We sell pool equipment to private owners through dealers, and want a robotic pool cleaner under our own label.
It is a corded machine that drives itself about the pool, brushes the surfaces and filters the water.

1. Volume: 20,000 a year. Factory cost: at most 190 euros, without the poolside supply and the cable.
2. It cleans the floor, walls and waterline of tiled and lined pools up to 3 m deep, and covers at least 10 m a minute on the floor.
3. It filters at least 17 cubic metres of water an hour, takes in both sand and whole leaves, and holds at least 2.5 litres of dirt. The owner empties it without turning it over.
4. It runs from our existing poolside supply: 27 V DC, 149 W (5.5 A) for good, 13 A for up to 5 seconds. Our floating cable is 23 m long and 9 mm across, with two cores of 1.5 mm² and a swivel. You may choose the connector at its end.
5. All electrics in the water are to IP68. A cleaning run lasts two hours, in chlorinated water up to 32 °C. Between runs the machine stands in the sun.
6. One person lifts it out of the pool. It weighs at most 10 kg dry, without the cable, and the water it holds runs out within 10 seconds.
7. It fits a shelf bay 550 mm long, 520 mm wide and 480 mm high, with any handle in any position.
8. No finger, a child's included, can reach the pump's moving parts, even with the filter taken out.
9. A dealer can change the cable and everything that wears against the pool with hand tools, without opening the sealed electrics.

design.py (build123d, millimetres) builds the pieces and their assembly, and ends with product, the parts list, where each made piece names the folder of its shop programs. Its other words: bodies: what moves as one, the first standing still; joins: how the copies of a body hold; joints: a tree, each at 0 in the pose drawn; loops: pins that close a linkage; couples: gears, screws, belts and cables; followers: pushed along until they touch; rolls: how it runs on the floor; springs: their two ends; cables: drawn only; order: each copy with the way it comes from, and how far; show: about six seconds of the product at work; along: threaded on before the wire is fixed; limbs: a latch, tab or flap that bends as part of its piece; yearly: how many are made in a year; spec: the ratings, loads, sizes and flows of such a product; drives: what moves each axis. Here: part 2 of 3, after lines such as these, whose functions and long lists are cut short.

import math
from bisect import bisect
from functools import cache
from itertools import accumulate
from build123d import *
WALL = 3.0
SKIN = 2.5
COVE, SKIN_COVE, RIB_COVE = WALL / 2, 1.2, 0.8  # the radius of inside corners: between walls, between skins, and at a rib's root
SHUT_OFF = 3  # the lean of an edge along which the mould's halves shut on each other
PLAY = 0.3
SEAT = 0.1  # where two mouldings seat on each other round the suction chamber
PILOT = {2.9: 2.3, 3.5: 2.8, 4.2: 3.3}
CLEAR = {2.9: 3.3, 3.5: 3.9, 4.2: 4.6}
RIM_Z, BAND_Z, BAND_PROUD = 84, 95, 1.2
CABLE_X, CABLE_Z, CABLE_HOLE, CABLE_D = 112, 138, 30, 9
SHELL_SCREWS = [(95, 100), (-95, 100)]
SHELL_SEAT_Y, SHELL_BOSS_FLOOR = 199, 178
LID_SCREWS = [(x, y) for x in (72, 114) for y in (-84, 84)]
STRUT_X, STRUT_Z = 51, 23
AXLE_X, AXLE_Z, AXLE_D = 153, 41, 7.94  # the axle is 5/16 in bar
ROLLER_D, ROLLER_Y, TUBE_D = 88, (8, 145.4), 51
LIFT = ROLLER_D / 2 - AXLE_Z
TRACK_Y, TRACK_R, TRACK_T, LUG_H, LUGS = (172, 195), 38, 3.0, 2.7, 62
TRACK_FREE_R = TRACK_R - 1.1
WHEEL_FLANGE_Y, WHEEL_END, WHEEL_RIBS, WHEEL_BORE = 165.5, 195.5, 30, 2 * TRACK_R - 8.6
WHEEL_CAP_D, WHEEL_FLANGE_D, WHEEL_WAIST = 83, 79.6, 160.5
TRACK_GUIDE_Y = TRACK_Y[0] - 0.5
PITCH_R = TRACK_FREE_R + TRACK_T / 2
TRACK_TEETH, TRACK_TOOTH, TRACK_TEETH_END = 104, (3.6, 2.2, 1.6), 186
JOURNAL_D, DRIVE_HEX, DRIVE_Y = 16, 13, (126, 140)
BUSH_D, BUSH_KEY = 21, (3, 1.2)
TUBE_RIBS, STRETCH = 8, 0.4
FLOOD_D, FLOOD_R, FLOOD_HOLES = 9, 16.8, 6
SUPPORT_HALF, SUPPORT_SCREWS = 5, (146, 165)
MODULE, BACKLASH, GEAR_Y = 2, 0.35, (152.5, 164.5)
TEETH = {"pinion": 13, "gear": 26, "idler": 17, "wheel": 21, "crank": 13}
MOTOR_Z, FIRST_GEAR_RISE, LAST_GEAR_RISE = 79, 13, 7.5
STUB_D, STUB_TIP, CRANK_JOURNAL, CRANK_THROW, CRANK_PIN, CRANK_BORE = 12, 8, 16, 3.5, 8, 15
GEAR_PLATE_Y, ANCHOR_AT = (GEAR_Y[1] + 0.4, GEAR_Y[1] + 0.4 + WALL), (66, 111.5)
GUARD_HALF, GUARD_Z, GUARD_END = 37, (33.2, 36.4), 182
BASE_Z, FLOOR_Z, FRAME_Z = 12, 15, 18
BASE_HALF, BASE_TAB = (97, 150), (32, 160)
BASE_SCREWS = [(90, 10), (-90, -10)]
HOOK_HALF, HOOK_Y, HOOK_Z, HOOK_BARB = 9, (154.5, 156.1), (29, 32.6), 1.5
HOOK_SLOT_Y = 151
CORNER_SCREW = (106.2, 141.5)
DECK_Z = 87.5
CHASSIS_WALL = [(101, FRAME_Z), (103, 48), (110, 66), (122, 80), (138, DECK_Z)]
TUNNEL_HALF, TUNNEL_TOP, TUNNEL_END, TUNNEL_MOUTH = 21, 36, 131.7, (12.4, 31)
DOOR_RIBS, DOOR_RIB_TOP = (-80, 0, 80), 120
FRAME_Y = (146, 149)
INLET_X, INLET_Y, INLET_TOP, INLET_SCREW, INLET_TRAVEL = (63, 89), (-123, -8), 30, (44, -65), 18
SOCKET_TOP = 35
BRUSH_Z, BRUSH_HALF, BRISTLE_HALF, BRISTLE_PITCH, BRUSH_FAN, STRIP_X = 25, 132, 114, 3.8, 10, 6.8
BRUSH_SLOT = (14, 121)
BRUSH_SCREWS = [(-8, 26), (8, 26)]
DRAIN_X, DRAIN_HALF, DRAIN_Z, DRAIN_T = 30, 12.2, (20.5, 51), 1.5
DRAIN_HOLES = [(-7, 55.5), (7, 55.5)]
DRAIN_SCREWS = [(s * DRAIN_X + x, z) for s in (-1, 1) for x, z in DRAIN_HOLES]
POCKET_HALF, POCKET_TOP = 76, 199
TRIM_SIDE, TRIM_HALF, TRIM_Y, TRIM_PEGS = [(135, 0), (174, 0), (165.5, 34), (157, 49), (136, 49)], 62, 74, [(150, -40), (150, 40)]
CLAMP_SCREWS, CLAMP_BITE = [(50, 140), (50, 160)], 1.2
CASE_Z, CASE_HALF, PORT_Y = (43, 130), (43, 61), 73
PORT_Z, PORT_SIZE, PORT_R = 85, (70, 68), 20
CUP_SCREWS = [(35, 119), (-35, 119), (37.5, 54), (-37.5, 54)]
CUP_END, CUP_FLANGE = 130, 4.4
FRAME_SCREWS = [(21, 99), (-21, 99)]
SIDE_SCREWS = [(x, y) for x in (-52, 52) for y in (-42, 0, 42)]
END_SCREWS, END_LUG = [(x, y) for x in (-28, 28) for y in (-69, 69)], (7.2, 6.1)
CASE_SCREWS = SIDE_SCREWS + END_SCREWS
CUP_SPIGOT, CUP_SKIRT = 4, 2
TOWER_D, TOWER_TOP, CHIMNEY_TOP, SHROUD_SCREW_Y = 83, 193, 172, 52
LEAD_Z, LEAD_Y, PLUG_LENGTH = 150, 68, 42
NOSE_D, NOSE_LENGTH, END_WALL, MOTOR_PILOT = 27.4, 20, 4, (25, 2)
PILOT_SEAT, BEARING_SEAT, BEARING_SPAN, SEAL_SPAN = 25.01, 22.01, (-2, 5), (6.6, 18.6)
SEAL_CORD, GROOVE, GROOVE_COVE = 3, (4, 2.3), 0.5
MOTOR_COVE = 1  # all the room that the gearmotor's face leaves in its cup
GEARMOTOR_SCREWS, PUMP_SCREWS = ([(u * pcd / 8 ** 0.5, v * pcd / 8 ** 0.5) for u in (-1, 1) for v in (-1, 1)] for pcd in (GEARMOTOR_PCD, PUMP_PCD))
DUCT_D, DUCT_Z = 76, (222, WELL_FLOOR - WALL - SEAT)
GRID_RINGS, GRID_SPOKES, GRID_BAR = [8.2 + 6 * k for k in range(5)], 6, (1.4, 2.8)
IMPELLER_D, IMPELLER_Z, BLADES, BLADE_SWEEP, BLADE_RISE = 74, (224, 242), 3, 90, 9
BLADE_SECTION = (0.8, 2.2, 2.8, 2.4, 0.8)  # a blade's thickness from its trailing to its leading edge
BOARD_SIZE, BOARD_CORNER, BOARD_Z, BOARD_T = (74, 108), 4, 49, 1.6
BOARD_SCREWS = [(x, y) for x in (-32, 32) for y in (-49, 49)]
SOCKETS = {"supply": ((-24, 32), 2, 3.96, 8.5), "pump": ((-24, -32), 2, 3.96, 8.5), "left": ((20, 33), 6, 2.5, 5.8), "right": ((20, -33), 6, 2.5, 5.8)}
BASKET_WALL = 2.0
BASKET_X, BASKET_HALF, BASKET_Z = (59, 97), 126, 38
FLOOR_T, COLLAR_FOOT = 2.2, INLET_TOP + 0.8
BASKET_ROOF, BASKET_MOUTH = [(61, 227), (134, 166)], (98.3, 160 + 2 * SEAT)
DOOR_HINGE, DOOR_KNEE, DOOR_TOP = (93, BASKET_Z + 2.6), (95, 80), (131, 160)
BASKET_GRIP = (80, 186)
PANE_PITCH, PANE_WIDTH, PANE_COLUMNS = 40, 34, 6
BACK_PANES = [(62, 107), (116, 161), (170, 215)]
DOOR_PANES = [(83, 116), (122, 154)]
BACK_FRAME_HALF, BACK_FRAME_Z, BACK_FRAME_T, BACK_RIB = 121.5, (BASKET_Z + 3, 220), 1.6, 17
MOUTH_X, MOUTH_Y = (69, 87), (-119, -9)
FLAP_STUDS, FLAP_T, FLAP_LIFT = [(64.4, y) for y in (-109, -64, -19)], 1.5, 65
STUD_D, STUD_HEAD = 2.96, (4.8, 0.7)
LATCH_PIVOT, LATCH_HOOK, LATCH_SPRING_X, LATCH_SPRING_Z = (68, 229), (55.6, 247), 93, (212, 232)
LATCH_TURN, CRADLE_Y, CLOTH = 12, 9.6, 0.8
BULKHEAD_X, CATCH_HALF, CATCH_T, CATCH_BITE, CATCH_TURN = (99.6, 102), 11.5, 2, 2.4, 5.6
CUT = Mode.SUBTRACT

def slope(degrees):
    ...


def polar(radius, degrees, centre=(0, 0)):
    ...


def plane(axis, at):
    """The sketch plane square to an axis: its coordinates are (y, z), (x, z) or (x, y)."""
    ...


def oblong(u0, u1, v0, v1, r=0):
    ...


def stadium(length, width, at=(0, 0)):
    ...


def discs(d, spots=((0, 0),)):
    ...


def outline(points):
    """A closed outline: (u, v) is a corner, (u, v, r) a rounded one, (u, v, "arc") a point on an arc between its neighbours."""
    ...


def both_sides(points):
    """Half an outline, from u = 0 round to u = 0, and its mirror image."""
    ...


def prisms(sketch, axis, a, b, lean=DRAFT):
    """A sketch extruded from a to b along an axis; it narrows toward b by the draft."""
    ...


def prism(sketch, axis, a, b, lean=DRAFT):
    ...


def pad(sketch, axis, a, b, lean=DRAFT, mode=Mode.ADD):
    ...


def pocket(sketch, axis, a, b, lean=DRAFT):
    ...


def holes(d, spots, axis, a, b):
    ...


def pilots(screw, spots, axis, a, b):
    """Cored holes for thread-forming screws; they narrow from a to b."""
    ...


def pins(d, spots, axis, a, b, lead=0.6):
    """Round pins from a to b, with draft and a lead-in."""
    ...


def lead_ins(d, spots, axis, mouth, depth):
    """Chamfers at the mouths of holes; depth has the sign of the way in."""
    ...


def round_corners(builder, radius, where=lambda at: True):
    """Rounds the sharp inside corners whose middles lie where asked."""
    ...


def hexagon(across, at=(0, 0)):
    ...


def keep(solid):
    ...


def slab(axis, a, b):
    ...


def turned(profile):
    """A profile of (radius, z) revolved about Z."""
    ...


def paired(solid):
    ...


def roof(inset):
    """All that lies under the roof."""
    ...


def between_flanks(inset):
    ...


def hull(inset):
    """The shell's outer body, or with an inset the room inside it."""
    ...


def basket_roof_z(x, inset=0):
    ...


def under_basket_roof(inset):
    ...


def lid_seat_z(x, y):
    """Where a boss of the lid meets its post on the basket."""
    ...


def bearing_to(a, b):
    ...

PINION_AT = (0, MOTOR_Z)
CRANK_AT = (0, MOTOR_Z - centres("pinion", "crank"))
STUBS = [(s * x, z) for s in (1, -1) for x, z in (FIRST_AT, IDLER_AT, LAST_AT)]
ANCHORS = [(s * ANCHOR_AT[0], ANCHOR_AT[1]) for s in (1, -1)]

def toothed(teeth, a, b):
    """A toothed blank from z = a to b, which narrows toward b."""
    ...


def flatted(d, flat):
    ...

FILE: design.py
# ---------------------------------------------------------------- wheels, rollers and tracks


def make_wheel():
    """Track wheel, gear and journal in one; its hexagon drives the roller."""
    y0, flange, rim = GEAR_Y[0], WHEEL_FLANGE_Y, WHEEL_BORE / 2
    web, floor, lean = flange + SKIN, y0 + WALL, slope(0.6)
    # The room round the hub reaches into the gear, and six spokes divide it
    with BuildPart() as cells:
        add(turned([(7, WHEEL_END), (rim, WHEEL_END), (rim - (WHEEL_END - web) * lean, web, COVE), (15.5, web, COVE),
                    (15.5 - (web - floor) * lean, floor, COVE), (7 + (WHEEL_END - floor) * lean, floor, COVE)]).rotate(Axis.Z, 30))
        for k in range(3):
            pocket(oblong(-rim - 1, rim + 1, -1.25, 1.25).rotate(Axis.Z, 60 * k), "z", y0, WHEEL_END - 8, 0.6)
        fillet([e for e in cells.edges() if e.center().Z < WHEEL_END - 9 and abs((bearing_to((0, 0), tuple(e.center())) + 30) % 60 - 30) < 15], SKIN_COVE)
    with BuildPart() as wheel:
        add(toothed(TEETH["wheel"], flange, y0))
        pad(discs(WHEEL_FLANGE_D), "z", flange, web, 0)
        with BuildSketch() as ribbed:
            Circle(rim + 2.2)
            with PolarLocations(rim + 2.5, WHEEL_RIBS):
                Rectangle(4.4, 2.8)
        pad(ribbed.sketch, "z", web, WHEEL_END, 0.6)
        # Beside the flange each rib has a shoulder, which keeps the track off the gear plate and its screws
        with BuildSketch() as shoulders:
            with PolarLocations(WHEEL_FLANGE_D / 2 - 1.5, WHEEL_RIBS):
                Rectangle(2.9, 2.8)
        pad(shoulders.sketch, "z", web, TRACK_GUIDE_Y, 0.6)
        add(cells.part, mode=CUT)
        pad(discs(JOURNAL_D), "z", y0, DRIVE_Y[1] + 0.5, 0.6)
        round_corners(wheel, RIB_COVE, lambda at: at.Z < y0 + 0.01)
        pad(hexagon(DRIVE_HEX), "z", DRIVE_Y[1] + 0.5, DRIVE_Y[0] + 1, 0.6)
        pad(hexagon(DRIVE_HEX - 2 * (DRIVE_Y[1] - DRIVE_Y[0] - 0.5) * slope(0.6)), "z", DRIVE_Y[0] + 1, DRIVE_Y[0], 25)
        pocket(discs(AXLE_D + 1.0), "z", WHEEL_END, WHEEL_WAIST, 0.6)
        pocket(discs(AXLE_D + 1.0), "z", DRIVE_Y[0], WHEEL_WAIST, 0.6)
        lead_ins(AXLE_D + 1.0, [(0, 0)], "z", DRIVE_Y[0], 0.4)
    return wheel.part


def make_wheel_cap():
    with BuildPart() as cap:
        add(turned([(AXLE_D / 2 + 0.15, WHEEL_END), (WHEEL_BORE / 2 - 2.2, WHEEL_END), (WHEEL_BORE / 2 - 2.1, WHEEL_END - 6), (WHEEL_BORE / 2 - 0.5, WHEEL_END - 6),
                    (WHEEL_BORE / 2 - 0.02, WHEEL_END - 5.2), (WHEEL_BORE / 2 + 0.035, WHEEL_END), (WHEEL_CAP_D / 2, WHEEL_END), (WHEEL_CAP_D / 2, WHEEL_END + SKIN, 1), (AXLE_D / 2 + 0.15, WHEEL_END + SKIN)]))
    return cap.part


def bush_seat(play):
    """The eye's bore with its keyway, or less its play the bush's barrel with its key."""
    width, height = BUSH_KEY
    return discs(BUSH_D - 2 * play) + oblong(play - width / 2, width / 2 - play, 0, BUSH_D / 2 + height - play)


def make_wheel_bush():
    # Replaceable bearing, keyed in the side frame's eye and shut in by the wheel
    inner, outer = DRIVE_Y[1] + 1, FRAME_Y[1]
    with BuildPart() as bush:
        pad(bush_seat(0.15).rotate(Axis.Z, 180), "z", outer, inner, 0.55)
        pad(discs(27), "z", outer, GEAR_Y[0] - 0.25, 0.55)
        pocket(discs(JOURNAL_D + 0.35), "z", GEAR_Y[0] - 0.25, inner, 0.55)
        chamfer(bush.edges().group_by(Axis.Z)[-1].sort_by(SortBy.RADIUS)[0], 0.5)
    return bush.part


def tube_radius(y, inset=0):
    return TUBE_D / 2 - inset + (DRIVE_Y[1] - y) * slope(0.55)


# Holes in both ends of a roller let the air out and the water in, and drain it again
FLOODS = [polar(FLOOD_R, (k + 0.5) * 360 / FLOOD_HOLES) for k in range(FLOOD_HOLES)]
SOCKET_FLOOR = DRIVE_Y[0] - 0.5


def make_roller_tube():
    y0, y1 = ROLLER_Y[0], DRIVE_Y[1]
    with BuildPart() as tube:
        add(turned([(0, y0), (tube_radius(y0), y0), (tube_radius(y1), y1, 2), (0, y1)]))
        # Ribs bite into the foam and drive it
        rib = prism(oblong(20, tube_radius(y0) + 1.4, -1.9, 1.9), "z", y0, y1 - 24, 0.55)
        add([rib.rotate(Axis.Z, k * 360 / TUBE_RIBS) for k in range(TUBE_RIBS)])
        pocket(discs(2 * tube_radius(y0, SKIN)), "z", y0, y1 - SKIN, 0.55)
        lead_ins(2 * tube_radius(y0, SKIN), [(0, 0)], "z", y0, 0.8)
        # The socket's floor centres the tube on the axle until the wheel's hexagon is in
        pad(hexagon(DRIVE_HEX + 5.5), "z", y1 - 1, SOCKET_FLOOR - SKIN)
        pocket(hexagon(DRIVE_HEX + 0.25), "z", y1, SOCKET_FLOOR, 0.6)
        pocket(hexagon(DRIVE_HEX + 1.65), "z", y1, y1 - 1, 45)
        holes(AXLE_D + 0.6, [(0, 0)], "z", SOCKET_FLOOR, SOCKET_FLOOR - SKIN)
        lead_ins(AXLE_D + 0.6, [(0, 0)], "z", SOCKET_FLOOR - SKIN, 1)
        holes(FLOOD_D, FLOODS, "z", y1, y1 - SKIN)
    return tube.part


def make_roller_bush():
    """Closes the tube's inner end and runs on the axle."""
    y0, y1, bore = SUPPORT_HALF + 0.5, ROLLER_Y[0], AXLE_D / 2 + 0.12
    fit = lambda y: tube_radius(y, SKIN) + 0.03
    with BuildPart() as bush:
        add(turned([(bore, y0), (33, y0), (33, y1), (fit(y1), y1, SKIN_COVE), (fit(y1 + 9), y1 + 9), (fit(y1 + 9) - 0.6, y1 + 10), (fit(y1) - 2.2, y1 + 10),
                    (fit(y1) - 2.4, y1, SKIN_COVE), (7.2, y1, SKIN_COVE), (7, y1 + 10), (bore + 0.15, y1 + 10)]))
        holes(FLOOD_D, FLOODS, "z", y0, y1 + SKIN_COVE)
    return bush.part


def make_foam_sleeve():
    """Its bore has the tube's taper, and is stretched over it."""
    y0, y1 = ROLLER_Y
    with BuildPart() as sleeve:
        add(turned([(tube_radius(y0, STRETCH), y0), (ROLLER_D / 2, y0, 1.5), (ROLLER_D / 2, y1, 1.5), (tube_radius(y1, STRETCH), y1)]))
    return sleeve.part


CLIP_Y = WHEEL_END + SKIN + 0.3 + 1.6
AXLE_END, CLIP_GROOVE = CLIP_Y + 3, (6, 0.9)


def make_axle():
    # Drawn bar with a groove for an E-clip DIN 6799-6 at each end
    r, end, root, lip = AXLE_D / 2, AXLE_END, CLIP_GROOVE[0] / 2, CLIP_Y + CLIP_GROOVE[1]
    with BuildPart() as axle:
        half = [(0, end), (r - 0.5, end), (r, end - 0.5), (r, lip), (root, lip), (root, CLIP_Y), (r, CLIP_Y)]
        add(turned(half + [(u, -v) for u, v in half[::-1]]))
    return axle.part


def under_deck(x):
    """The height of the deck's underside, which rises outward by its draft."""
    return DECK_Z + (x - CHASSIS_WALL[-1][0]) * slope(0.55)


def make_axle_support():
    """Hangs from the chassis deck between a pair of rollers."""
    at, screws = (AXLE_X, AXLE_Z), [(x, 0) for x in SUPPORT_SCREWS]
    shape = lambda i: outline([(140 + i, under_deck(140) - i), polar(31 - i, 162, at), (*polar(31 - i, 270, at), "arc"), polar(31 - i, 12, at), (173 - i, under_deck(173) - i)])
    with BuildPart() as support:
        for s in (1, -1):
            pad(shape(0), "y", 0, s * SUPPORT_HALF, 0.6)
            pocket(shape(SKIN) - discs(14, [at]), "y", s * SUPPORT_HALF, s * 1.5)
            pocket(discs(AXLE_D + 0.3, [at]), "y", s * SUPPORT_HALF, 0, 0.55)
        pad(discs(8, screws), "z", DECK_Z - 1, DECK_Z - 15, 0)
        pilots(3.5, screws, "z", DECK_Z + 0.5, DECK_Z - 13)
    return support.part


TRACK_LENGTH = 4 * AXLE_X + 2 * math.pi * PITCH_R


def along_track(radius, count):
    """Places on one face of the track, evenly spaced on its pitch line from the middle of the lower run, with their own Y pointing inward."""
    places = []
    for k in range(count):
        half, run = divmod(AXLE_X + k * TRACK_LENGTH / count, TRACK_LENGTH / 2)
        straight = min(run, 2 * AXLE_X)
        places.append(Rot(0, 0, 180 * half) * Pos(straight - AXLE_X, 0) * Rot(0, 0, math.degrees((run - straight) / PITCH_R)) * Pos(0, -radius))
    return places


def make_track():
    outer, (root, tip, high) = TRACK_FREE_R + TRACK_T, TRACK_TOOTH
    with BuildSketch() as belt:
        SlotCenterToCenter(2 * AXLE_X, 2 * outer)
        with Locations(*along_track(outer, LUGS)):
            Polygon((-1, 0.02 - LUG_H), (1, 0.02 - LUG_H), (2.6, 1), (-2.6, 1), align=None)
        SlotCenterToCenter(2 * AXLE_X, 2 * TRACK_FREE_R, mode=CUT)
    # Teeth inside mesh with the wheels' ribs
    with BuildSketch() as teeth:
        with Locations(*along_track(TRACK_FREE_R, TRACK_TEETH)):
            Polygon((-root / 2, -0.5), (root / 2, -0.5), (tip / 2, high), (-tip / 2, high), align=None)
    with BuildPart() as track:
        pad(Pos(0, AXLE_Z) * belt.sketch, "y", *TRACK_Y, 0)
        pad(Pos(0, AXLE_Z) * teeth.sketch, "y", TRACK_Y[0], TRACK_TEETH_END, 0)
    return track.part


# ---------------------------------------------------------------- chassis, base and side frames


def base_outline(grow):
    (x, y), (tab, tab_y) = (s + grow for s in BASE_HALF), (s + grow for s in BASE_TAB)
    return outline(both_sides([(tab, tab_y, 2), (tab, y), (x, y, 8 + grow), (x, -y, 8 + grow), (tab, -y), (tab, -tab_y, 2)]))


def chassis_skin(inset):
    """The bent line of deck and wall on the +X side, at a depth into the wall."""
    line = [(CHASSIS_WALL[0][0], FLOOR_Z)] + CHASSIS_WALL[1:] + [(200, DECK_Z)]
    ways = [(Vector(*b) - Vector(*a)).normalized() for a, b in zip(line, line[1:])]
    inward = [Vector(-w.Y, w.X) for w in ways]
    mitres = [inward[0]] + [(m + n) / (1 + m.dot(n)) for m, n in zip(inward, inward[1:])] + [inward[-1]]
    points = [(u + inset * m.X, v + inset * m.Y) for (u, v), m in zip(line, mitres)]
    return [(points[0][0], FLOOR_Z)] + points[1:]


def corner_screws():
    return [(u * CORNER_SCREW[0], v * CORNER_SCREW[1]) for u in (1, -1) for v in (1, -1)]


def door_face(z):
    """The x of a shut door's slanted face."""
    return DOOR_KNEE[0] + (z - DOOR_KNEE[1]) * slope(DOOR_LEAN)


def mouth_half(z):
    """Half the width of the tunnel's mouth at a height."""
    return TUNNEL_MOUTH[0] + (TUNNEL_MOUTH[1] - z) * slope(SHUT_OFF)


def tunnel_mouth():
    return outline(both_sides([(mouth_half(FLOOR_Z - 1), FLOOR_Z - 1), (*TUNNEL_MOUTH, 2)]))


def make_chassis():
    between = FRAME_Y[0] - 0.15
    with BuildPart() as tub:
        wall = [(u, v, 14) if 0 < k < 5 else (u, v) for k, (u, v) in enumerate(chassis_skin(0))]
        wall[-1] = (200, under_deck(200))
        back = [(u, v, 17) if 0 < k < 5 else (u, v) for k, (u, v) in enumerate(chassis_skin(WALL))]
        add(paired(prism(outline(wall + back[::-1]), "y", -150, 150, 0)))
        # Tunnel over the centre brush; it carries the motor unit
        tunnel = prism(outline(both_sides([(TUNNEL_HALF + 0.4, FLOOR_Z), (TUNNEL_HALF, TUNNEL_TOP, 5)])), "y", -140, 140, 0)
        add(tunnel & prism(oblong(-30, 30, -TUNNEL_END, TUNNEL_END), "z", FLOOR_Z, 40, 0.55))
        keep(prism(oblong(-190, 190, -between, between), "z", FLOOR_Z, 95, 0.55))
        add(slab("z", 80, 100) - roof(WALL + SEAT), mode=CUT)
        # Three ribs back each basket's door, so that the pump can't draw it open
        top, knee = DOOR_RIB_TOP, 94
        side = outline(chassis_skin(WALL / 2)[3:0:-1] + [(door_face(knee) + 0.4, knee), (door_face(top) + 0.4, top), (door_face(top) + 4, top), (133, DECK_Z)])
        for y in DOOR_RIBS:
            add(paired((prism(side, "y", y - 3, y + 3, 0) & prism(oblong(90, 140, y - 1.6, y + 1.6), "z", 46, top, 0.55)).solid()))
        round_corners(tub, RIB_COVE, lambda at: abs(at.X) > 90 and min(abs(at.Y - y) for y in DOOR_RIBS) < 2)
    with BuildPart() as chassis:
        with BuildSketch() as rim:
            add(base_outline(3.4))
            for u in (1, -1):
                for v in (1, -1):
                    add(outline([(u * x, v * y, *r) for x, y, *r in [(90, 140), (100, 133), (112.5, 135, 5), (115.5, 147), (125, 150, 2), (125, 165, 2), (90, 165, 2)]]))
                    add([stadium(14, 9).rotate(Axis.Z, 90).moved(Location((u * x, v * 154))) for x in (49, 74)])
                    add([oblong(u * 112, u * 114, v * 154, v * 162, 0.8), oblong(u * 117, u * 123, v * 157.5, v * 163, 0.8)], mode=CUT)
        pad(rim.sketch, "z", FLOOR_Z, BASE_Z, 0)
        pocket(base_outline(0.4), "z", BASE_Z, FLOOR_Z, 0)
        with BuildSketch() as floor:
            add(oblong(-100.4, 100.4, -153.4, 153.4, 11.4))
            add(oblong(-35.4, 35.4, -163.4, 163.4, 2))
            for s in (1, -1):
                # The base plate laps 3 mm under the floor along its long edges, and its inlet's socket stands close in a notch
                add(oblong(s * 26, s * (BASE_HALF[0] - WALL), -138, 138, 5), mode=CUT)
                add(inlet_plan(2.7 + 1.5 * SEAT).rotate(Axis.Z, 90 - 90 * s), mode=CUT)
                add(oblong(-HOOK_HALF - 1, HOOK_HALF + 1, s * (HOOK_Y[0] - 2), s * (HOOK_Y[1] + 2), 1), mode=CUT)
            add(discs(11, BASE_SCREWS))
            add([oblong(x, math.copysign(99, x), y - 5.5, y + 5.5) for x, y in BASE_SCREWS])
        pad(floor.sketch, "z", FLOOR_Z, FRAME_Z, 0)
        add(tub.part)
        # A wall at each end of the tunnel fits round the brush's carrier
        inside = TUNNEL_END - SKIN
        room = prism(outline(both_sides([(TUNNEL_HALF - 2.5, FLOOR_Z - 1), (TUNNEL_HALF - WALL, TUNNEL_TOP - WALL, 2)])), "y", -140, 140, 0)
        add(room & prism(oblong(-30, 30, -inside, inside), "z", FLOOR_Z - 1, 40, 0.55), mode=CUT)
        pad(tunnel_mouth(), "y", -TUNNEL_END - 1, TUNNEL_END + 1, 0, CUT)
        for s in (1, -1):
            pocket(oblong(-19, 19, s * TUNNEL_END, s * (BRUSH_HALF + WALL + 0.6)), "z", FLOOR_Z, FRAME_Z, 0)
            # Rests for the brush and lugs for the motor unit place both until the side frames are on
            pad(oblong(-3, 3, s * (BRUSH_HALF + WALL + 0.6), s * (FRAME_Y[0] - 8.4)), "z", FRAME_Z, BRUSH_Z - 5.4, 0)
            pad(oblong(-10, 10, s * (CASE_HALF[1] + 7.6), s * (CASE_HALF[1] + 11.2)), "z", TUNNEL_TOP, CASE_Z[0] - 0.5, 8)
        pad(discs(4.4, [(s * x, y + v * TRIM_Y) for x, y in TRIM_PEGS for s, v in ((1, 1), (1, -1), (-1, 1), (-1, -1))]), "z", DECK_Z + WALL, DECK_Z + WALL + 16)
        pad(discs(8, BASE_SCREWS), "z", FRAME_Z, FLOOR_Z + 12)
        pilots(3.5, BASE_SCREWS, "z", FLOOR_Z + 12, FLOOR_Z)
        holes(CLEAR[3.5], corner_screws(), "z", BASE_Z - 1, FLOOR_Z + 1)
        holes(CLEAR[3.5], [(s * x, 0) for x in SUPPORT_SCREWS for s in (1, -1)], "z", DECK_Z - 1, DECK_Z + 4)
    return chassis.part


def inlet_plan(grow):
    """The inlet's flange with its triangular tab."""
    (x0, x1), (y0, y1), (sx, sy) = INLET_X, INLET_Y, INLET_SCREW
    x0, x1, y0, y1 = x0 - 5 - grow, x1 + 5 + grow, y0 - 6 - grow, y1 + 6 + grow
    return outline([(x1, y0, 5 + grow), (x1, y1, 5 + grow), (x0, y1, 5 + grow), (x0, sy + 25 + grow * 0.45), (sx - 14.5 - grow * 1.5, sy, 9.5 + grow), (x0, sy - 25 - grow * 0.45), (x0, y0, 5 + grow)])


def throat(grow):
    return oblong(INLET_X[0] - grow, INLET_X[1] + grow, INLET_Y[0] - grow, INLET_Y[1] + grow, 1.5 + grow)


INLET_FLANGE, SPRING_ROOF, INSERT_Z = BASE_Z + 4, 30.5, 20


def make_base_plate():
    screw = [INLET_SCREW]
    with BuildPart() as socket:
        pad(inlet_plan(2.7), "z", FLOOR_Z, INLET_FLANGE + SKIN)
        pad(throat(4.6), "z", INLET_FLANGE + SKIN, SOCKET_TOP, 0.6)
        pad(discs(19, screw), "z", INLET_FLANGE + SKIN, SPRING_ROOF + SKIN)
    with BuildPart() as room:
        pad(inlet_plan(0.45), "z", BASE_Z - 1, INLET_FLANGE, 1)
        pad(throat(2.45), "z", INLET_FLANGE, SOCKET_TOP + 2, 0.6)
        pad(discs(14.4, screw), "z", INLET_FLANGE, SPRING_ROOF)
        pocket(discs(8.8, screw), "z", SPRING_ROOF, INSERT_Z)
        pad(discs(5 - 0.06, screw), "z", INSERT_Z - 1, INSERT_Z + 6, 0)
        pad(discs(4.6, screw), "z", INSERT_Z, SPRING_ROOF + 4, 0.55)
    with BuildPart() as base:
        pad(base_outline(0), "z", FLOOR_Z, BASE_Z, 0)
        add(paired(socket.part))
        add(paired(room.part), mode=CUT)
        x, y = BRUSH_SLOT
        pocket(oblong(-x, x, -y, y, 2), "z", BASE_Z, FLOOR_Z, 0)
        for s in (1, -1):
            pocket(oblong(-4, 4, s * (y + 3), s * (y + 6)), "z", BASE_Z, FLOOR_Z, 0)
            pocket(oblong(-12, 12, s * (y - 1), s * (y + 7.6), 1), "z", BASE_Z, BASE_Z + 0.8, 0)
            pocket(oblong(-HOOK_HALF, HOOK_HALF, s * HOOK_SLOT_Y, s * HOOK_Y[0]), "z", BASE_Z, FLOOR_Z, 0)
            # A sill shuts the tunnel's end under the brush
            half = mouth_half(FLOOR_Z + 2.3) - PLAY
            pad(oblong(-half, half, s * (TUNNEL_END - 2), s * (TUNNEL_END - SEAT)), "z", FLOOR_Z, FLOOR_Z + 2.3, 0)
        # A hook on each tab snaps over a ledge of the side frame; a blade through the slot frees it
        (face, back), (catch, top) = HOOK_Y, HOOK_Z
        side = outline([(face, FLOOR_Z), (back, FLOOR_Z), (back - 0.3, top), (face + 0.2, top), (face - HOOK_BARB, catch + 0.5), (face - HOOK_BARB, catch), (face + 0.15, catch)])
        add(paired((prism(side, "x", -10, 10, 0) & prism(oblong(-HOOK_HALF, HOOK_HALF, 150, 160), "z", FLOOR_Z, top, SHUT_OFF)).solid()))
        holes(8.6, BASE_SCREWS, "z", BASE_Z, BASE_Z + 1.2)
        holes(CLEAR[3.5], BASE_SCREWS, "z", BASE_Z, FLOOR_Z)
    return base.part


def make_inlet():
    """Its screw draws it up against a spring; undoing the screw lowers the mouth toward the pool's floor."""
    (sx, sy), screw = INLET_SCREW, [INLET_SCREW]
    with BuildPart() as inlet:
        pad(inlet_plan(0), "z", BASE_Z, INLET_FLANGE, 1)
        pad(throat(2.1), "z", INLET_FLANGE, INLET_TOP, 0.6)
        pad(discs(13.4, screw), "z", INLET_FLANGE, INLET_FLANGE + SKIN, 0)
        pocket(throat(0.1), "z", BASE_Z, INLET_TOP, 0.6)
        for s in (1, -1):
            pocket(outline([(60, sy + s * 1.2), (60, sy + s * 21), (sx + 3, sy + s * 8.5), (sx + 7.5, sy + s * 1.2)]), "z", BASE_Z, BASE_Z + 2, 0)
        pocket(discs(9.2, screw), "z", BASE_Z, INLET_FLANGE)
        holes(4.5, screw, "z", BASE_Z, INLET_TOP)
    return inlet.part


def hood_line(inset):
    return [(180, 89.4 - inset), (0, 127 - inset, "arc"), (-180, 89.4 - inset)]


def hood_z(x):
    (end, low), (_, high, _), _ = hood_line(0)
    return high - (high - low) * (x / end) ** 2

def make_side_frame():
    (y0, y1), gear, plate = FRAME_Y, GEAR_Y[0], GEAR_PLATE_Y[0]
    eyes, eye = [(AXLE_X, AXLE_Z), (-AXLE_X, AXLE_Z)], (AXLE_X, AXLE_Z)
    under_hood = prism(outline(hood_line(1.6) + [(-180, 70), (180, 70)]), "y", y0, 200, 0)
    with BuildPart() as frame:
        half = [(101, FRAME_Z), (101.2, FLOOR_Z), (116, FLOOR_Z), polar(17, 280, eye), (*polar(17, 0, eye), "arc"), polar(17, 60, eye), (140, 78, 6), (142, RIM_Z), (183, RIM_Z), (183, 89.4),
                (120, 112), (POCKET_HALF + 0.5, 122, 6), (POCKET_HALF + 0.5, POCKET_TOP + 0.5, 6.5)]
        pad(outline(both_sides(half)), "y", y0, y1, 0)
        # Hood over the gears: the shell seats on its bevelled edge, which shuts the filter chamber off from the gear bay
        for y in (y1, 200):
            with BuildSketch(plane("y", y)):
                thinner = (y - y1) * slope(0.6)
                add(outline(hood_line(thinner) + hood_line(3.2 - thinner)[::-1]))
        loft(ruled=True)
        round_corners(frame, COVE, lambda at: abs(at.X) < 100 and at.Z < hood_z(at.X) - 2)
        # A rib on the hood shuts the handle's slot off likewise
        rib = oblong(-POCKET_HALF, POCKET_HALF, 100, POCKET_TOP, 6) - oblong(2.6 - POCKET_HALF, POCKET_HALF - 2.6, 90, POCKET_TOP - 2.6, 3.4)
        add(prism(rib, "y", y1, 195, 0.55) - under_hood)
        round_corners(frame, COVE + 0.5, lambda at: y1 + 5 < at.Y < 194)
        round_corners(frame, COVE, lambda at: abs(at.X) < POCKET_HALF - 2 and at.Z > hood_z(at.X) - 1 and at.Z < POCKET_TOP - 2 and abs(at.Y - y1) < 0.01)
        add(slab("z", 80, 210) - hull(WALL + SEAT), mode=CUT)
        # A rail laps inside the chassis's wall and over its deck; it places the frame and shuts the joint
        lap = [[(u, v, 14 + inset) if 0 < k < 5 else (u, v) for k, (u, v) in enumerate(chassis_skin(inset))] for inset in (WALL + SEAT, WALL + SEAT + 2.2)]
        rail = outline(lap[0] + lap[1][::-1]) & oblong(90, 163, FRAME_Z + SEAT, 100)
        pad(rail + mirror(rail, Plane.YZ, Mode.PRIVATE), "y", y0, y0 - 5, 0.6)
        # Bosses for the shell's screws, each with a web up to the hood and a gusset below
        add([p & between_flanks(WALL + 0.05) for p in prisms(discs(11, SHELL_SCREWS), "y", y1, 200, 0.6)])
        for x, z in SHELL_SCREWS:
            web = outline([(y1, z - 22), (y1 + 3, z - 22), (186, z - 4), (186, z + 8), (180, z + 20), (y1, z + 20)])
            add(prism(oblong(x - 1.6, x + 1.6, 70, 125), "y", y1, 190, 0.55) & prism(web, "x", -110, 110, 0) & under_hood)
        round_corners(frame, SKIN_COVE, lambda at: abs(abs(at.X) - SHELL_SCREWS[0][0]) < 6 and 75 < at.Z < hood_z(at.X) - 2 and at.Y > y1 - 0.1)
        pocket(discs(6, SHELL_SCREWS), "y", y0, SHELL_BOSS_FLOOR, 0.6)
        pilots(4.2, SHELL_SCREWS, "y", 194, SHELL_BOSS_FLOOR - 1)
        # Stub axles, and two anchors on webs from the hood; the gear plate sits on the tips of all eight
        pad(discs(STUB_D + 3.5, STUBS), "y", y1, gear - PLAY)
        pad(discs(STUB_D, ANCHORS), "y", y1, gear - PLAY, 0)
        round_corners(frame, SKIN_COVE, lambda at: abs(at.Y - y1) < 0.01 and min(math.dist((at.X, at.Z), spot) for spot in STUBS) < 8)
        round_corners(frame, RIB_COVE, lambda at: abs(at.Y - y1) < 0.01 and min(math.dist((at.X, at.Z), spot) for spot in ANCHORS) < 6.1)
        pins(STUB_D, STUBS + ANCHORS, "y", gear - PLAY, plate, 0.4)
        round_corners(frame, RIB_COVE, lambda at: abs(at.Y - gear + PLAY) < 0.01 and min(math.dist((at.X, at.Z), spot) for spot in STUBS) < 6.1)
        pins(STUB_TIP, STUBS + ANCHORS, "y", plate, GEAR_PLATE_Y[1] - 0.2, 0.5)
        add([prism(oblong(x - 1.6, x + 1.6, z, z + 15), "y", y1, plate - 0.5, 0.55) & under_hood for x, z in ANCHORS])
        pocket(discs(7, STUBS + ANCHORS), "y", y0, gear + 1)
        pilots(3.5, STUBS + ANCHORS, "y", GEAR_PLATE_Y[1], gear)
        # Eyes for the wheel bushes, bearings for crank and brush, seat for the motor cup
        pad(discs(BUSH_D + 6, eyes), "y", y0, DRIVE_Y[1] + 1)
        pocket(Sketch() + [bush_seat(0).moved(Location(at)) for at in eyes], "y", y1, DRIVE_Y[1], 0.55)
        pad(discs(CRANK_JOURNAL + 5.5, [CRANK_AT]), "y", y0, y0 - 8)
        pad(discs(CRANK_JOURNAL + 5.5, [CRANK_AT]), "y", y1, gear - PLAY)
        pocket(discs(CRANK_JOURNAL + 0.45, [CRANK_AT]), "y", gear, y0 - 9, 0.6)
        lead_ins(CRANK_JOURNAL + 0.45, [CRANK_AT], "y", gear - PLAY, -0.6)
        pad(discs(13.4, [(0, BRUSH_Z)]), "y", y0, y0 - 8)
        pocket(discs(8.5, [(0, BRUSH_Z)]), "y", y0 - 8, y1 - 2, 0.6)
        lead_ins(8.5, [(0, BRUSH_Z)], "y", y0 - 8, 0.4)
        holes(NOSE_D - 0.2, [PINION_AT], "y", y0, y1)
        lead_ins(NOSE_D - 0.2, [PINION_AT], "y", y0, 0.6)
        holes(CLEAR[3.5], FRAME_SCREWS, "y", y0, y1)
        # Guard under the crank gear, ledge for the base plate's hook, drain windows and the bosses for their flaps
        pad(oblong(-HOOK_HALF, HOOK_HALF, HOOK_Z[0] - 3, HOOK_Z[0] - 0.05), "y", y1, HOOK_Y[0] - 0.1, 0.55)
        pad(oblong(-14, 14, *GUARD_Z), "y", y1, plate - PLAY, 0.6)
        for s in (1, -1):
            for u in (1, -1):
                pocket(oblong(s * DRAIN_X + u * 0.9, s * DRAIN_X + u * DRAIN_HALF, *DRAIN_Z, 1), "y", y0, y1, 0)
            pocket(oblong(s * STRUT_X - 3.9, s * STRUT_X + 3.9, STRUT_Z - 2.4, STRUT_Z + 1.2), "y", y0, y1, 0)
            # Feet for the screws from below
            x = s * CORNER_SCREW[0]
            pad(oblong(x - 3.8, x + 3.8, FLOOR_Z, FLOOR_Z + 13), "y", y0, CORNER_SCREW[1] - 4, 0.6)
            pocket(oblong(x - 2.6, x + 2.6, FLOOR_Z + 2.5, FLOOR_Z + 11.5, 1), "y", y1, y0, 0)
            pilots(3.5, [(x, CORNER_SCREW[1])], "z", FLOOR_Z, FLOOR_Z + 11.5)
        pad(discs(6.6, DRAIN_SCREWS), "y", y0, y0 - 7.8)
        pilots(2.9, DRAIN_SCREWS, "y", y1, y0 - 5.8)
        holes(CLEAR[3.5], CLAMP_SCREWS, "y", y0, y1)
        round_corners(frame, RIB_COVE, lambda at: abs(at.Y - y1) < 0.01 and abs(at.X) < 15 and at.Z < MOTOR_Z)
        round_corners(frame, RIB_COVE, lambda at: abs(at.Y - y0) < 0.01 and abs(at.X) < 15 and at.Z < MOTOR_Z)
    return frame.part


def make_drain_flap():
    # Suction holds the four flaps shut; lifted out, the cleaner sheds its 14 litres through 2750 mm2 in 8 seconds
    with BuildPart() as flap:
        with BuildSketch():
            add(oblong(-DRAIN_HALF - 1.8, DRAIN_HALF + 1.8, DRAIN_Z[0] - 1.8, DRAIN_HOLES[0][1] + 3.8, 1))
            add(discs(3, DRAIN_HOLES), mode=CUT)
        extrude(amount=DRAIN_T)
    return flap.part


def make_trim_float():
    # Four blocks of closed-cell foam between deck and shell leave the cleaner 7 N heavy in the water, so that it climbs walls
    with BuildPart() as block:
        pad(outline(TRIM_SIDE), "y", -TRIM_HALF - 1, TRIM_HALF + 1, 0)
        keep(prism(oblong(100, 200, -TRIM_HALF, TRIM_HALF), "z", 0, 60, 1.2))
        fillet(block.edges().filter_by(lambda e: e.center().Z > 1), 3)
        pocket(discs(4, TRIM_PEGS), "z", 0, 17, 1)
    return block.part


def make_cable_clamp():
    # Strain relief: two ridges bite into the jacket
    (x, z0), (_, z1), y = *CLAMP_SCREWS, FRAME_Y[0]
    with BuildPart() as clamp:
        pad(oblong(x - 6, x + 6, z0 - 4, z1 + 4, 3), "y", y - CABLE_D - 2.8, y - CABLE_D + 0.2)
        pad(discs(8, CLAMP_SCREWS), "y", y - CABLE_D + 0.2, y)
        for u in (x - 4, x + 4):
            pad(oblong(u - 0.8, u + 0.8, z0 + 5, z1 - 5), "y", y - CABLE_D + 0.2, y - CABLE_D + CLAMP_BITE, 15)
        pilots(3.5, CLAMP_SCREWS, "y", y, y - 13)
    return clamp.part


# ---------------------------------------------------------------- centre brush

# The soft bristles reach as low as the rollers. With the cleaner on its tracks, the floor presses the middle row by 0.3 and, at each end of the rock, an outer row by 0.8
STRIP_Z, STRIP_BACK = 18.2, (3.4, 4.8, 2.6)


def strip_place(k):
    """Three strips fan out from the carrier."""
    return Pos(k * STRIP_X, 0, STRIP_Z + 0.3 * abs(k)) * Rot(0, -k * BRUSH_FAN, 0)


def dovetail(grow):
    narrow, wide, high = STRIP_BACK
    return outline(both_sides([(narrow / 2 + grow - 0.3 * bool(grow), -bool(grow)), (wide / 2 + grow, high + grow)]))


def make_brush_strip():
    count = round(2 * BRISTLE_HALF / BRISTLE_PITCH)
    with BuildPart() as strip:
        pad(dovetail(0), "y", -BRUSH_HALF + 0.3, BRUSH_HALF - 0.3, 0)
        keep(prism(oblong(-10, 10, -BRUSH_HALF + 0.4, BRUSH_HALF - 0.4), "z", STRIP_BACK[2], -1))
        bristle = prism(oblong(-1.1, 1.1, -1.1, 1.1), "z", 0, -LIFT - STRIP_Z, 1.2)
        with Locations(*[(0, (k + 0.5) * BRISTLE_PITCH - BRISTLE_HALF, 0) for k in range(count)]):
            add(bristle)
    return strip.part


def carrier_outline():
    return outline(both_sides([(3.4, STRIP_Z + 0.1), (11.2, STRIP_Z + 1.4), (11.4, 26), (10.4, 29.2), (5.6, 29.2), (4, 23.4)]))


def carrier_section():
    slots = [Plane.XZ.to_local_coords(strip_place(k) * (Plane.XZ * dovetail(0.15))) for k in (-1, 0, 1)]
    return carrier_outline() - slots - discs(PILOT[2.9], BRUSH_SCREWS)


def make_brush_carrier():
    # Extruded rail with three dovetails and two screw ports
    with BuildPart() as carrier:
        pad(carrier_section(), "y", -BRUSH_HALF, BRUSH_HALF, 0)
    return carrier.part


def make_brush_end():
    # Journal and fork: the crank's pin runs in the slot, and the wings shut the tunnel's end
    y, shoulder, top = BRUSH_HALF, FRAME_Y[0] - 8.25, CRANK_AT[1] + CRANK_THROW + 3.5
    with BuildPart() as end:
        with BuildSketch() as fork:
            add(outline(both_sides([(5, FLOOR_Z + 1.2), (17.6, FLOOR_Z + 2.8), (18.1, TUNNEL_TOP, 3), (10, top, 2)])))
            add(stadium(2 * CRANK_THROW + CRANK_PIN + 11, CRANK_PIN + 0.2).rotate(Axis.Z, 90).moved(Location((0, CRANK_AT[1] + 5))), mode=CUT)
            add(discs(CLEAR[2.9], BRUSH_SCREWS), mode=CUT)
        pad(fork.sketch, "y", y, y + WALL, 0)
        pad(discs(10, [(0, BRUSH_Z)]), "y", y + WALL, shoulder, 0)
        pins(8.1, [(0, BRUSH_Z)], "y", shoulder, FRAME_Y[0], 0.8)
        pocket(discs(4.4, [(0, BRUSH_Z)]), "y", y, FRAME_Y[0] - SKIN, 0.6)
    return end.part


# ---------------------------------------------------------------- motor unit


def port(grow):
    """The outline of the joint between case and cup; at 0 it is the O-ring's middle."""
    w, h = PORT_SIZE[0] / 2 + grow, PORT_SIZE[1] / 2 + grow
    return oblong(-w, w, PORT_Z - h, PORT_Z + h, PORT_R + grow)


def sole(grow):
    """Likewise for the joint between case and bottom lid."""
    w, h = CASE_HALF[0] + 1.5 + grow, CASE_HALF[1] + 2 + grow
    return oblong(-w, w, -h, h, 10 + grow)


def sole_rim(screws):
    """The rim of that joint, with an ear for each screw; the middle ears have a flat for the gate."""
    reach = SIDE_SCREWS[-1][0] + 4.5
    return sole(5.5) + discs(9, [(x, y) for x, y in screws if y]) + oblong(-reach, reach, -4.5, 4.5, 2)


def nose(axis, at, face):
    """Boss round a motor's shaft: the motor's pilot and a ball bearing 608 from inside, two lip seals 8 x 22 x 6 from outside."""
    pins(NOSE_D, [at], axis, face, face + NOSE_LENGTH, 0.8)
    holes(PILOT_SEAT, [at], axis, face - END_WALL - 1, face + BEARING_SPAN[0])
    holes(BEARING_SEAT, [at], axis, face - END_WALL, face + BEARING_SPAN[1])
    holes(18, [at], axis, face, face + 10)
    holes(BEARING_SEAT, [at], axis, face + SEAL_SPAN[0], face + NOSE_LENGTH)
    pocket(discs(BEARING_SEAT + 0.9, [at]), axis, face + NOSE_LENGTH, face + SEAL_SPAN[1], 20)


@cache
def case_body(inset):
    (z0, z1), (x, y) = CASE_Z, CASE_HALF
    with BuildPart() as body:
        pad(oblong(inset - x, x - inset, inset - y - 0.4, y + 0.4 - inset, 8.5 - inset), "z", z0 - inset, z1, 0.55)
        keep(prism(outline(both_sides([(x + 1.5 - inset, 30), (x - 0.5 - inset, z1 - inset, 22 - inset)])), "y", -70, 70, 0))
        if inset:
            fillet([e for e in body.edges() if e.center().Z > 110 and abs(e.center().Y) > 50], COVE)
        pad(discs(TOWER_D - 2 * inset), "z", 100, TOWER_TOP - inset * END_WALL / WALL, 0.55)
        fillet(body.edges().group_by(Axis.Z)[-1], COVE + WALL - inset)
        with BuildPart() as chimney:
            pad(oblong(inset - 15, 15 - inset, inset - y + 0.6, y - 0.6 - inset, 5 - inset), "z", 110, CHIMNEY_TOP - inset, 0.55)
            fillet(chimney.edges().group_by(Axis.Z)[-1], COVE)
    return body.part


def make_motor_case():
    (z0, _), y = CASE_Z, CASE_HALF[1] - 1.5
    ears = [(0, SHROUD_SCREW_Y), (0, -SHROUD_SCREW_Y)]
    with BuildPart() as case:
        add(case_body(0))
        round_corners(case, COVE, lambda at: abs(at.Y) < 45)
        # The gap between port and flange is rounded right across
        for s in (1, -1):
            pad(port(2.2), "y", s * y, s * PORT_Y)
        round_corners(case, RIB_COVE, lambda at: at.Z < CASE_Z[1] - 5)
        pad(sole_rim(SIDE_SCREWS), "z", z0, z0 + 4)
        round_corners(case, RIB_COVE, lambda at: abs(at.Z - z0 - 4) < 0.01)
        # Lugs under the ports take the lid's end screws
        for u, v in END_SCREWS:
            add(prism(oblong(u - END_LUG[0] / 2, u + END_LUG[0] / 2, z0 - 1, z0 + END_LUG[1]), "y", math.copysign(y, v), math.copysign(PORT_Y - 0.4, v)) & slab("z", z0, z0 + 20))
        pad(discs(8, SIDE_SCREWS), "z", z0 + 4, z0 + 13)
        for s in (1, -1):
            pad(discs(8, CUP_SCREWS), "y", s * (y - 3), s * PORT_Y)
        pad(discs(24, [(0, LEAD_Z)]), "y", y - 1, LEAD_Y)
        add(case_body(WALL), mode=CUT)
        for s in (1, -1):
            pocket(port(-2), "y", s * PORT_Y, s * (y - 6))
            pilots(3.5, CUP_SCREWS, "y", s * PORT_Y, s * (PORT_Y - 12.5))
        holes(16, [(0, LEAD_Z)], "y", y - 4, LEAD_Y + 1)
        pilots(3.5, SIDE_SCREWS, "z", z0 + 13, z0)
        pilots(3.5, END_SCREWS, "z", z0, z0 + END_LUG[1])
        nose("z", (0, 0), TOWER_TOP)
        holes(5.3, PUMP_SCREWS, "z", TOWER_TOP - END_WALL - 1, TOWER_TOP + 1)
        pad(discs(8, ears), "z", CHIMNEY_TOP, CHIMNEY_TOP + 12)
        round_corners(case, SKIN_COVE, lambda at: min(abs(at.Z - TOWER_TOP), abs(at.Z - CHIMNEY_TOP)) < 0.01)
        pilots(3.5, ears, "z", CHIMNEY_TOP + 12, CHIMNEY_TOP)
    return case.part


def make_case_lid():
    z = CASE_Z[0]
    with BuildPart() as lid:
        pad(sole_rim(CASE_SCREWS), "z", z, z - 4.4)
        # A bead under the groove carries the ring's push from screw to screw
        pad(sole(2) - sole(-2), "z", z - 4.4, TUNNEL_TOP + 0.2, 0)
        pocket(sole(-4.5), "z", z, z - 1.4, 0)
        pocket(sole(GROOVE[0] / 2) - sole(-GROOVE[0] / 2), "z", z, z - GROOVE[1], 0)
        for y in (-45, 0, 45):
            pad(oblong(-CASE_HALF[0], CASE_HALF[0], y - 1.1, y + 1.1), "z", z - 4.4, TUNNEL_TOP + 0.2, 0)
        # Four cheeks straddle the chassis's tunnel
        pad(Sketch() + [oblong(u * (TUNNEL_HALF + 0.2), u * 32, y - 1.5, y + 1.5) for u in (1, -1) for y in (-45, 45)], "z", z - 4.4, TUNNEL_TOP - 6, 3)
        pad(discs(7, BOARD_SCREWS), "z", z - 1.4, BOARD_Z)
        pilots(2.9, BOARD_SCREWS, "z", BOARD_Z, z - 2.6)
        holes(CLEAR[3.5], CASE_SCREWS, "z", z - 5, z)
    return lid.part


def make_motor_cup():
    """Holds one gearmotor, and closes one end of the case."""
    with BuildPart() as cup:
        pad(port(5) + discs(9, CUP_SCREWS), "y", PORT_Y, PORT_Y + CUP_FLANGE)
        # The port's rim is a tongue between spigot and skirt: they centre and clock the cup, and wall the O-ring in
        pad(port(-2.15), "y", PORT_Y, PORT_Y + 0.6 - CUP_SPIGOT)
        pad(port(-2.2), "y", PORT_Y + 0.6 - CUP_SPIGOT, PORT_Y - CUP_SPIGOT, 40)
        lugs = [oblong(u - 4.5, u + 4.5, CASE_Z[0], CASE_Z[0] + 14) for u, v in END_SCREWS if v > 0]
        pad(port(3.9) - port(2.25) - lugs, "y", PORT_Y, PORT_Y - CUP_SKIRT, 0)
        pocket(port(-4.9), "y", PORT_Y - CUP_SPIGOT, PORT_Y + 1)
        for inset, mode in ((0, Mode.ADD), (WALL, CUT)):
            for y, half, low, high in ((PORT_Y + 1, 33, 53, 117), (CUP_END - inset * END_WALL / WALL, 32, 54, 109)):
                with BuildSketch(plane("y", y)):
                    add(oblong(inset - half, half - inset, low + inset, high - inset, 18 - inset))
            loft(ruled=True, mode=mode)
        round_corners(cup, COVE, lambda at: abs(at.Y - PORT_Y - CUP_FLANGE) < 0.01)
        round_corners(cup, MOTOR_COVE, lambda at: abs(at.Y - GEARMOTOR_FACE) < 0.01)
        fillet(cup.edges().group_by(Axis.Y)[-1], 2)
        pocket(port(GROOVE[0] / 2) - port(-GROOVE[0] / 2), "y", PORT_Y, PORT_Y + GROOVE[1], 0)
        round_corners(cup, GROOVE_COVE, lambda at: abs(at.Y - PORT_Y - GROOVE[1]) < 0.01)
        holes(CLEAR[3.5], CUP_SCREWS, "y", PORT_Y, PORT_Y + CUP_FLANGE)
        nose("y", PINION_AT, CUP_END)
        pad(discs(8, FRAME_SCREWS), "y", CUP_END, FRAME_Y[0])
        round_corners(cup, SKIN_COVE, lambda at: abs(at.Y - CUP_END) < 0.01)
        # The screws' heads seal on flats in the nose's root
        screws = [(u, MOTOR_Z + v) for u, v in GEARMOTOR_SCREWS]
        holes(7.3, screws, "y", CUP_END, CUP_END + SKIN_COVE)
        holes(4.3, screws, "y", CUP_END - END_WALL - 1, CUP_END + 1)
        pilots(3.5, FRAME_SCREWS, "y", FRAME_Y[0], CUP_END + 1)
    return cup.part


SHROUD_BORE, SHROUD_FOOT, SHROUD_SEAT, SHROUD_SILL = TOWER_D / 2 - 0.35, CHIMNEY_TOP + 4, CHIMNEY_TOP + 12, TOWER_TOP + 3


def shroud_room():
    """The inner profile under the duct, down to the foot; along the windows it leans for the mould's shut-off."""
    top = DUCT_D / 2 + 2.4
    sill = top + (DUCT_Z[0] - SHROUD_SILL) * slope(SHUT_OFF)
    return [(top, DUCT_Z[0]), (sill, SHROUD_SILL), (sill + 0.2, SHROUD_FOOT)]


def make_shroud():
    """A ring on the tower, four posts, and the duct round the impeller."""
    (z0, z1), duct, seat = DUCT_Z, DUCT_D / 2, SHROUD_SEAT
    ears = [(0, SHROUD_SCREW_Y), (0, -SHROUD_SCREW_Y)]
    with BuildPart() as shroud:
        add(turned([(SHROUD_BORE + 3.2, SHROUD_FOOT), (SHROUD_BORE + 3.3, seat), (SHROUD_BORE + 2.5, z0), (duct + 2.8, z1), (duct + 0.1, z1), (duct - 0.15, z0)] + shroud_room()))
        with BuildSketch() as windows:
            Circle(60)
            Circle(duct + 2.1, mode=CUT)
            for angle in (45, 135):
                Rectangle(130, 10, rotation=angle, mode=CUT)
        pocket(windows.sketch, "z", z1, SHROUD_SILL, 0.55)
        # A land under each post centres the ring on the tower
        lands = turned([(SHROUD_BORE, SHROUD_FOOT), (SHROUD_BORE + 2, SHROUD_FOOT), (SHROUD_BORE + 2, z0), (SHROUD_BORE - 0.5, z0)])
        add([lands & prism(oblong(30, 50, -3, 3).rotate(Axis.Z, 45 + 90 * k), "z", z0, SHROUD_FOOT) for k in range(4)])
        # A grid in the duct's mouth, with slots of 4.6, keeps a child's finger from the impeller while a basket is out
        width, depth = GRID_BAR
        with BuildSketch() as grid:
            for k in range(GRID_SPOKES // 2):
                Rectangle(DUCT_D + 1, width, rotation=k * 360 / GRID_SPOKES)
            add([discs(2 * (r + width)) - discs(2 * r) for r in GRID_RINGS])
            Circle(GRID_RINGS[0], mode=CUT)
        pad(grid.sketch, "z", z0, z0 + depth, 0)
        # Its inner ring runs down as a collar, which covers the shaft to 1 mm above the seals
        ring, foot = GRID_RINGS[0], TOWER_TOP + SEAL_SPAN[1] + 1
        add(turned([(ring, z0), (ring + width, z0), (ring + width - 0.1, foot), (ring - 0.1, foot)]))
        for _, y in ears:
            pad(outline([(-6, y * 0.83), (6, y * 0.83), (6, y), (0, y * 1.12, "arc"), (-6, y)]), "z", seat, seat + WALL, 0)
        holes(CLEAR[3.5], ears, "z", seat, seat + WALL)
    return shroud.part


def blade(r0, r1, below, above, thicknesses=(1,) * 5):
    """A helical blade between two radii, so many thicknesses below and above its middle face. Turning left, seen from above, it lifts the water."""
    wires = []
    for k, thick in enumerate(thicknesses):
        z = sum(IMPELLER_Z) / 2 + BLADE_RISE * (0.5 - k / 4)
        wires.append(Wire.make_polygon([(*polar(r, BLADE_SWEEP * k / 4), z + dz * thick) for r, dz in ((r0, -below), (r1, -below), (r1, above), (r0, above))]))
    return Solid.make_loft(wires)


def make_impeller():
    z0, z1 = IMPELLER_Z
    with BuildPart() as impeller:
        mid = (z0 + z1) / 2
        add(turned([(0, z0), (7.4, z0), (7.5, mid), (7.4, z1, 1.5), (0, z1)]))
        add([blade(6, IMPELLER_D / 2, 0.5, 0.5, BLADE_SECTION).rotate(Axis.Z, k * 360 / BLADES) for k in range(BLADES)])
        pocket(flatted(8.32, 3.16), "z", z0, z1 - WALL, 0.55)
        holes(4.4, [(0, 0)], "z", z0, z1)
    return impeller.part


def make_board():
    with BuildPart() as board:
        with BuildSketch():
            RectangleRounded(*BOARD_SIZE, BOARD_CORNER)
            add(discs(3.2, BOARD_SCREWS), mode=CUT)
            add(discs(1.7, [(x + s * pitch / 2, y) for (x, y), poles, pitch, _ in SOCKETS.values() if poles == 2 for s in (1, -1)]), mode=CUT)
        extrude(amount=BOARD_T)
    return board.part


# ---------------------------------------------------------------- filter baskets


def basket_box(inset, front=150):
    """The basket's back and end walls, leaning in by their draft."""
    return prism(oblong(BASKET_X[0] + inset, front, inset - BASKET_HALF, BASKET_HALF - inset, 4 - inset), "z", BASKET_Z, 240, 0.55)


def panes(rows):
    spots = [(k - (PANE_COLUMNS - 1) / 2) * PANE_PITCH for k in range(PANE_COLUMNS)]
    return Sketch() + [oblong(y - PANE_WIDTH / 2, y + PANE_WIDTH / 2, z0, z1, 2) for y in spots for z0, z1 in rows]


def catch_side():
    """A tongue in line with the door's pull, with a square tooth, a lead-in and a lip for the finger."""
    (x, z), low = DOOR_TOP, DOOR_TOP[1] + SEAT
    tip = z - 0.4 - CATCH_BITE
    return [(BULKHEAD_X[1] - 1, low), (x + 0.2, low), (x + 0.2, tip), (x + 1.2, tip), (x + 5.5, low), (x + 8, low), (x + 8, low + CATCH_T), (BULKHEAD_X[1] - 1, low + CATCH_T)]


def make_basket():
    (px, pz), top_z, end_x = LATCH_PIVOT, DOOR_TOP[1], BASKET_ROOF[1][0]
    with BuildPart() as basket:
        # The back runs straight down to the foot
        add(basket_box(0))
        keep(under_basket_roof(0))
        keep(prism(outline([(50, BASKET_Z), (BASKET_X[1], BASKET_Z), BASKET_MOUTH, (end_x + 0.1, BASKET_MOUTH[1]), (end_x, 240), (50, 240)]), "y", -140, 140, 0))
        # Posts for the lid, cradles and spring seat for the latch
        for x, y in LID_SCREWS:
            pad(discs(11.4, [(x, y)]), "z", basket_roof_z(x) - 8, lid_seat_z(x, y))
        pad(discs(11, [(LATCH_SPRING_X, 0)]), "z", basket_roof_z(LATCH_SPRING_X) - 8, LATCH_SPRING_Z[0])
        pad(discs(4.4, [(LATCH_SPRING_X, 0)]), "z", LATCH_SPRING_Z[0], LATCH_SPRING_Z[0] + 4)
        for y in (-CRADLE_Y, CRADLE_Y):
            pad(oblong(px - 4.2, px + 5, y - 1.3, y + 1.3), "z", 214, pz + 2)
        pad(oblong(px + 10.6, px + 13, -5, 5), "z", 205, pz - 13 * slope(LATCH_TURN) - 1.3)
        pocket(oblong(px - 2.15, px + 2.15, -14, 14), "z", pz + 2, pz - 2.1)
        add(basket_box(BASKET_WALL, 200) & under_basket_roof(BASKET_WALL), mode=CUT)
        for x, y in LID_SCREWS:
            pocket(discs(7.4, [(x, y)]), "z", basket_roof_z(x) - 8, lid_seat_z(x, y) - 2)
        holes(CLEAR[2.9], LID_SCREWS, "z", 165, 240)
        pocket(discs(7, [(LATCH_SPRING_X, 0)]), "z", basket_roof_z(LATCH_SPRING_X) - 8, LATCH_SPRING_Z[0] - 2)
        # A bulkhead comes down onto the door. The door's catch stands out from it, between two gussets
        (x0, x1), low, half = BULKHEAD_X, top_z + SEAT, CATCH_HALF + 1.5
        hanging = oblong(x0, x1, -BASKET_HALF, BASKET_HALF) + oblong(x0, end_x - 1, -half - 2.4, half + 2.4)
        add(prism(hanging, "z", 193, low, 0.55) & under_basket_roof(1) & basket_box(1, 200))
        pocket(oblong(x1 - 0.1, end_x + 8, -half, half), "z", 193, low - 1, 0.55)
        pad(outline(catch_side()), "y", -CATCH_HALF, CATCH_HALF, 0)
        # A lip under the roof takes the top of the back frame
        lip = BASKET_X[0] + BASKET_WALL + (BACK_FRAME_Z[1] - BASKET_Z) * slope(0.55) + CLOTH + BACK_FRAME_T + SEAT
        add(prism(oblong(lip, lip + 2, -118, 118), "z", 224, BACK_FRAME_Z[1] - 4) & under_basket_roof(1))
        pocket(panes(BACK_PANES), "x", BASKET_X[0] - 1, BASKET_X[0] + 5, 0)
        holes(2.2, [DOOR_HINGE], "y", -130, 130)
        # A sunk, ribbed grip in each end, and two slots at the foot of the back
        (x, z), skin = BASKET_GRIP, basket_box(0.9, 200)
        grip = [oblong(x - 4 * k - 2.4, x - 4 * k, z - 10, z + 10) for k in (1, 2, 3)] + [outline([(x, z - 10), (x + 17, z, "arc"), (x, z + 10)])]
        for s in (1, -1):
            add([prism(face, "y", s * 130, s * 120, 0) - skin for face in grip], mode=CUT)
            add(prism(oblong(s * 2, s * 6, BASKET_Z + 5, BASKET_Z + 20), "x", 55, 62, 0) - skin, mode=CUT)
    return basket.part


def make_basket_floor():
    (x0, x1), z = BASKET_X, BASKET_Z
    with BuildPart() as floor:
        pad(oblong(x0, x1, -BASKET_HALF, BASKET_HALF, 4), "z", z, z - FLOOR_T, 0)
        # A collar slides into the base plate's socket, so that the lid alone sets the basket's height
        pad(throat(2.05), "z", z - FLOOR_T, COLLAR_FOOT + 1)
        pad(throat(2), "z", COLLAR_FOOT + 1, COLLAR_FOOT, 40)
        pocket(throat(0.1), "z", COLLAR_FOOT, z - FLOOR_T)
        # The door's hinge bar turns close behind a sill
        bar = DOOR_HINGE[0] - (DOOR_HINGE[1] - z)
        pad(oblong(bar - 1.6, bar, 2.2 - BASKET_HALF, BASKET_HALF - 2.2), "z", z, DOOR_HINGE[1] + 0.3, 0)
        for s in (1, -1):
            pad(oblong(x0 + 6, x1 - 7.5, s * (BASKET_HALF - 2.2), s * (BASKET_HALF - 3.8)), "z", z, z + 2.5, 0)
        pocket(oblong(*MOUTH_X, *MOUTH_Y, 2), "z", z, z - 3, 0)
        # Three studs are heat-staked over the flap
        pad(discs(STUD_D, FLAP_STUDS), "z", z, z + FLAP_T, 0)
        pad(discs(STUD_HEAD[0], FLAP_STUDS), "z", z + FLAP_T, z + FLAP_T + STUD_HEAD[1], 0)
    return floor.part


def make_inlet_flap():
    # Lifts with the flow and shuts the debris in when the pump stops
    with BuildPart() as flap:
        with BuildSketch():
            add(oblong(61.4, MOUTH_X[1] + 1.4, MOUTH_Y[0] - 2.5, MOUTH_Y[1] + 2.5, 2))
            add(discs(3, FLAP_STUDS), mode=CUT)
        extrude(amount=FLAP_T)
    return flap.part


DOOR_LEAN = math.degrees(math.atan2(DOOR_TOP[0] - DOOR_KNEE[0], DOOR_TOP[1] - 4 - DOOR_KNEE[1]))


def door_body(inset, back=DOOR_HINGE[0]):
    """A scoop: its cheeks follow the basket's ends, and its top wall is the beam that the catch holds."""
    (kx, kz), (tx, tz), drop = DOOR_KNEE, DOOR_TOP, inset * slope(DOOR_LEAN / 2)
    half = lambda z: BASKET_HALF - BASKET_WALL - 1.5 * SEAT - inset - (z - BASKET_Z) * slope(0.55)
    side = outline([(back, DOOR_HINGE[1]), (kx - inset, DOOR_HINGE[1]), (kx - inset, kz + drop), (tx - inset, tz - 4 + drop), (tx - inset, tz), (back, tz)])
    return prism(side, "y", -130, 130, 0) & prism(outline(both_sides([(half(20), 20), (half(tz), tz - inset)])), "x", back, 135, 0.6)


def make_door():
    with BuildPart() as door:
        add(door_body(0))
        add(door_body(BASKET_WALL, 90), mode=CUT)
        half = BASKET_HALF - BASKET_WALL - 0.2
        pad(discs(2 * (DOOR_HINGE[1] - BASKET_Z - SEAT), [DOOR_HINGE]), "y", -half, half, 0)
        pocket(panes(DOOR_PANES), "x", 90, 140, 0)
        for z in (50, 70):
            pocket(oblong(-1.5, 1.5, z - 3, z + 3), "x", DOOR_KNEE[0], DOOR_KNEE[0] - 0.9, 0)
        for s in (1, -1):
            holes(1.94, [DOOR_HINGE], "y", s * 130, s * (BASKET_HALF - 10))
    return door.part


BACK_CLOTH_AT = Pos(BASKET_X[0] + BASKET_WALL, 0, BASKET_Z) * Rot(0, 0.55, 0) * Plane.YZ.location
DOOR_CLOTH_AT = Pos(DOOR_KNEE[0] - BASKET_WALL, 0, DOOR_KNEE[1] + BASKET_WALL * slope(DOOR_LEAN / 2)) * Rot(0, DOOR_LEAN, 0) * Pos(-CLOTH, 0, 0) * Plane.YZ.location
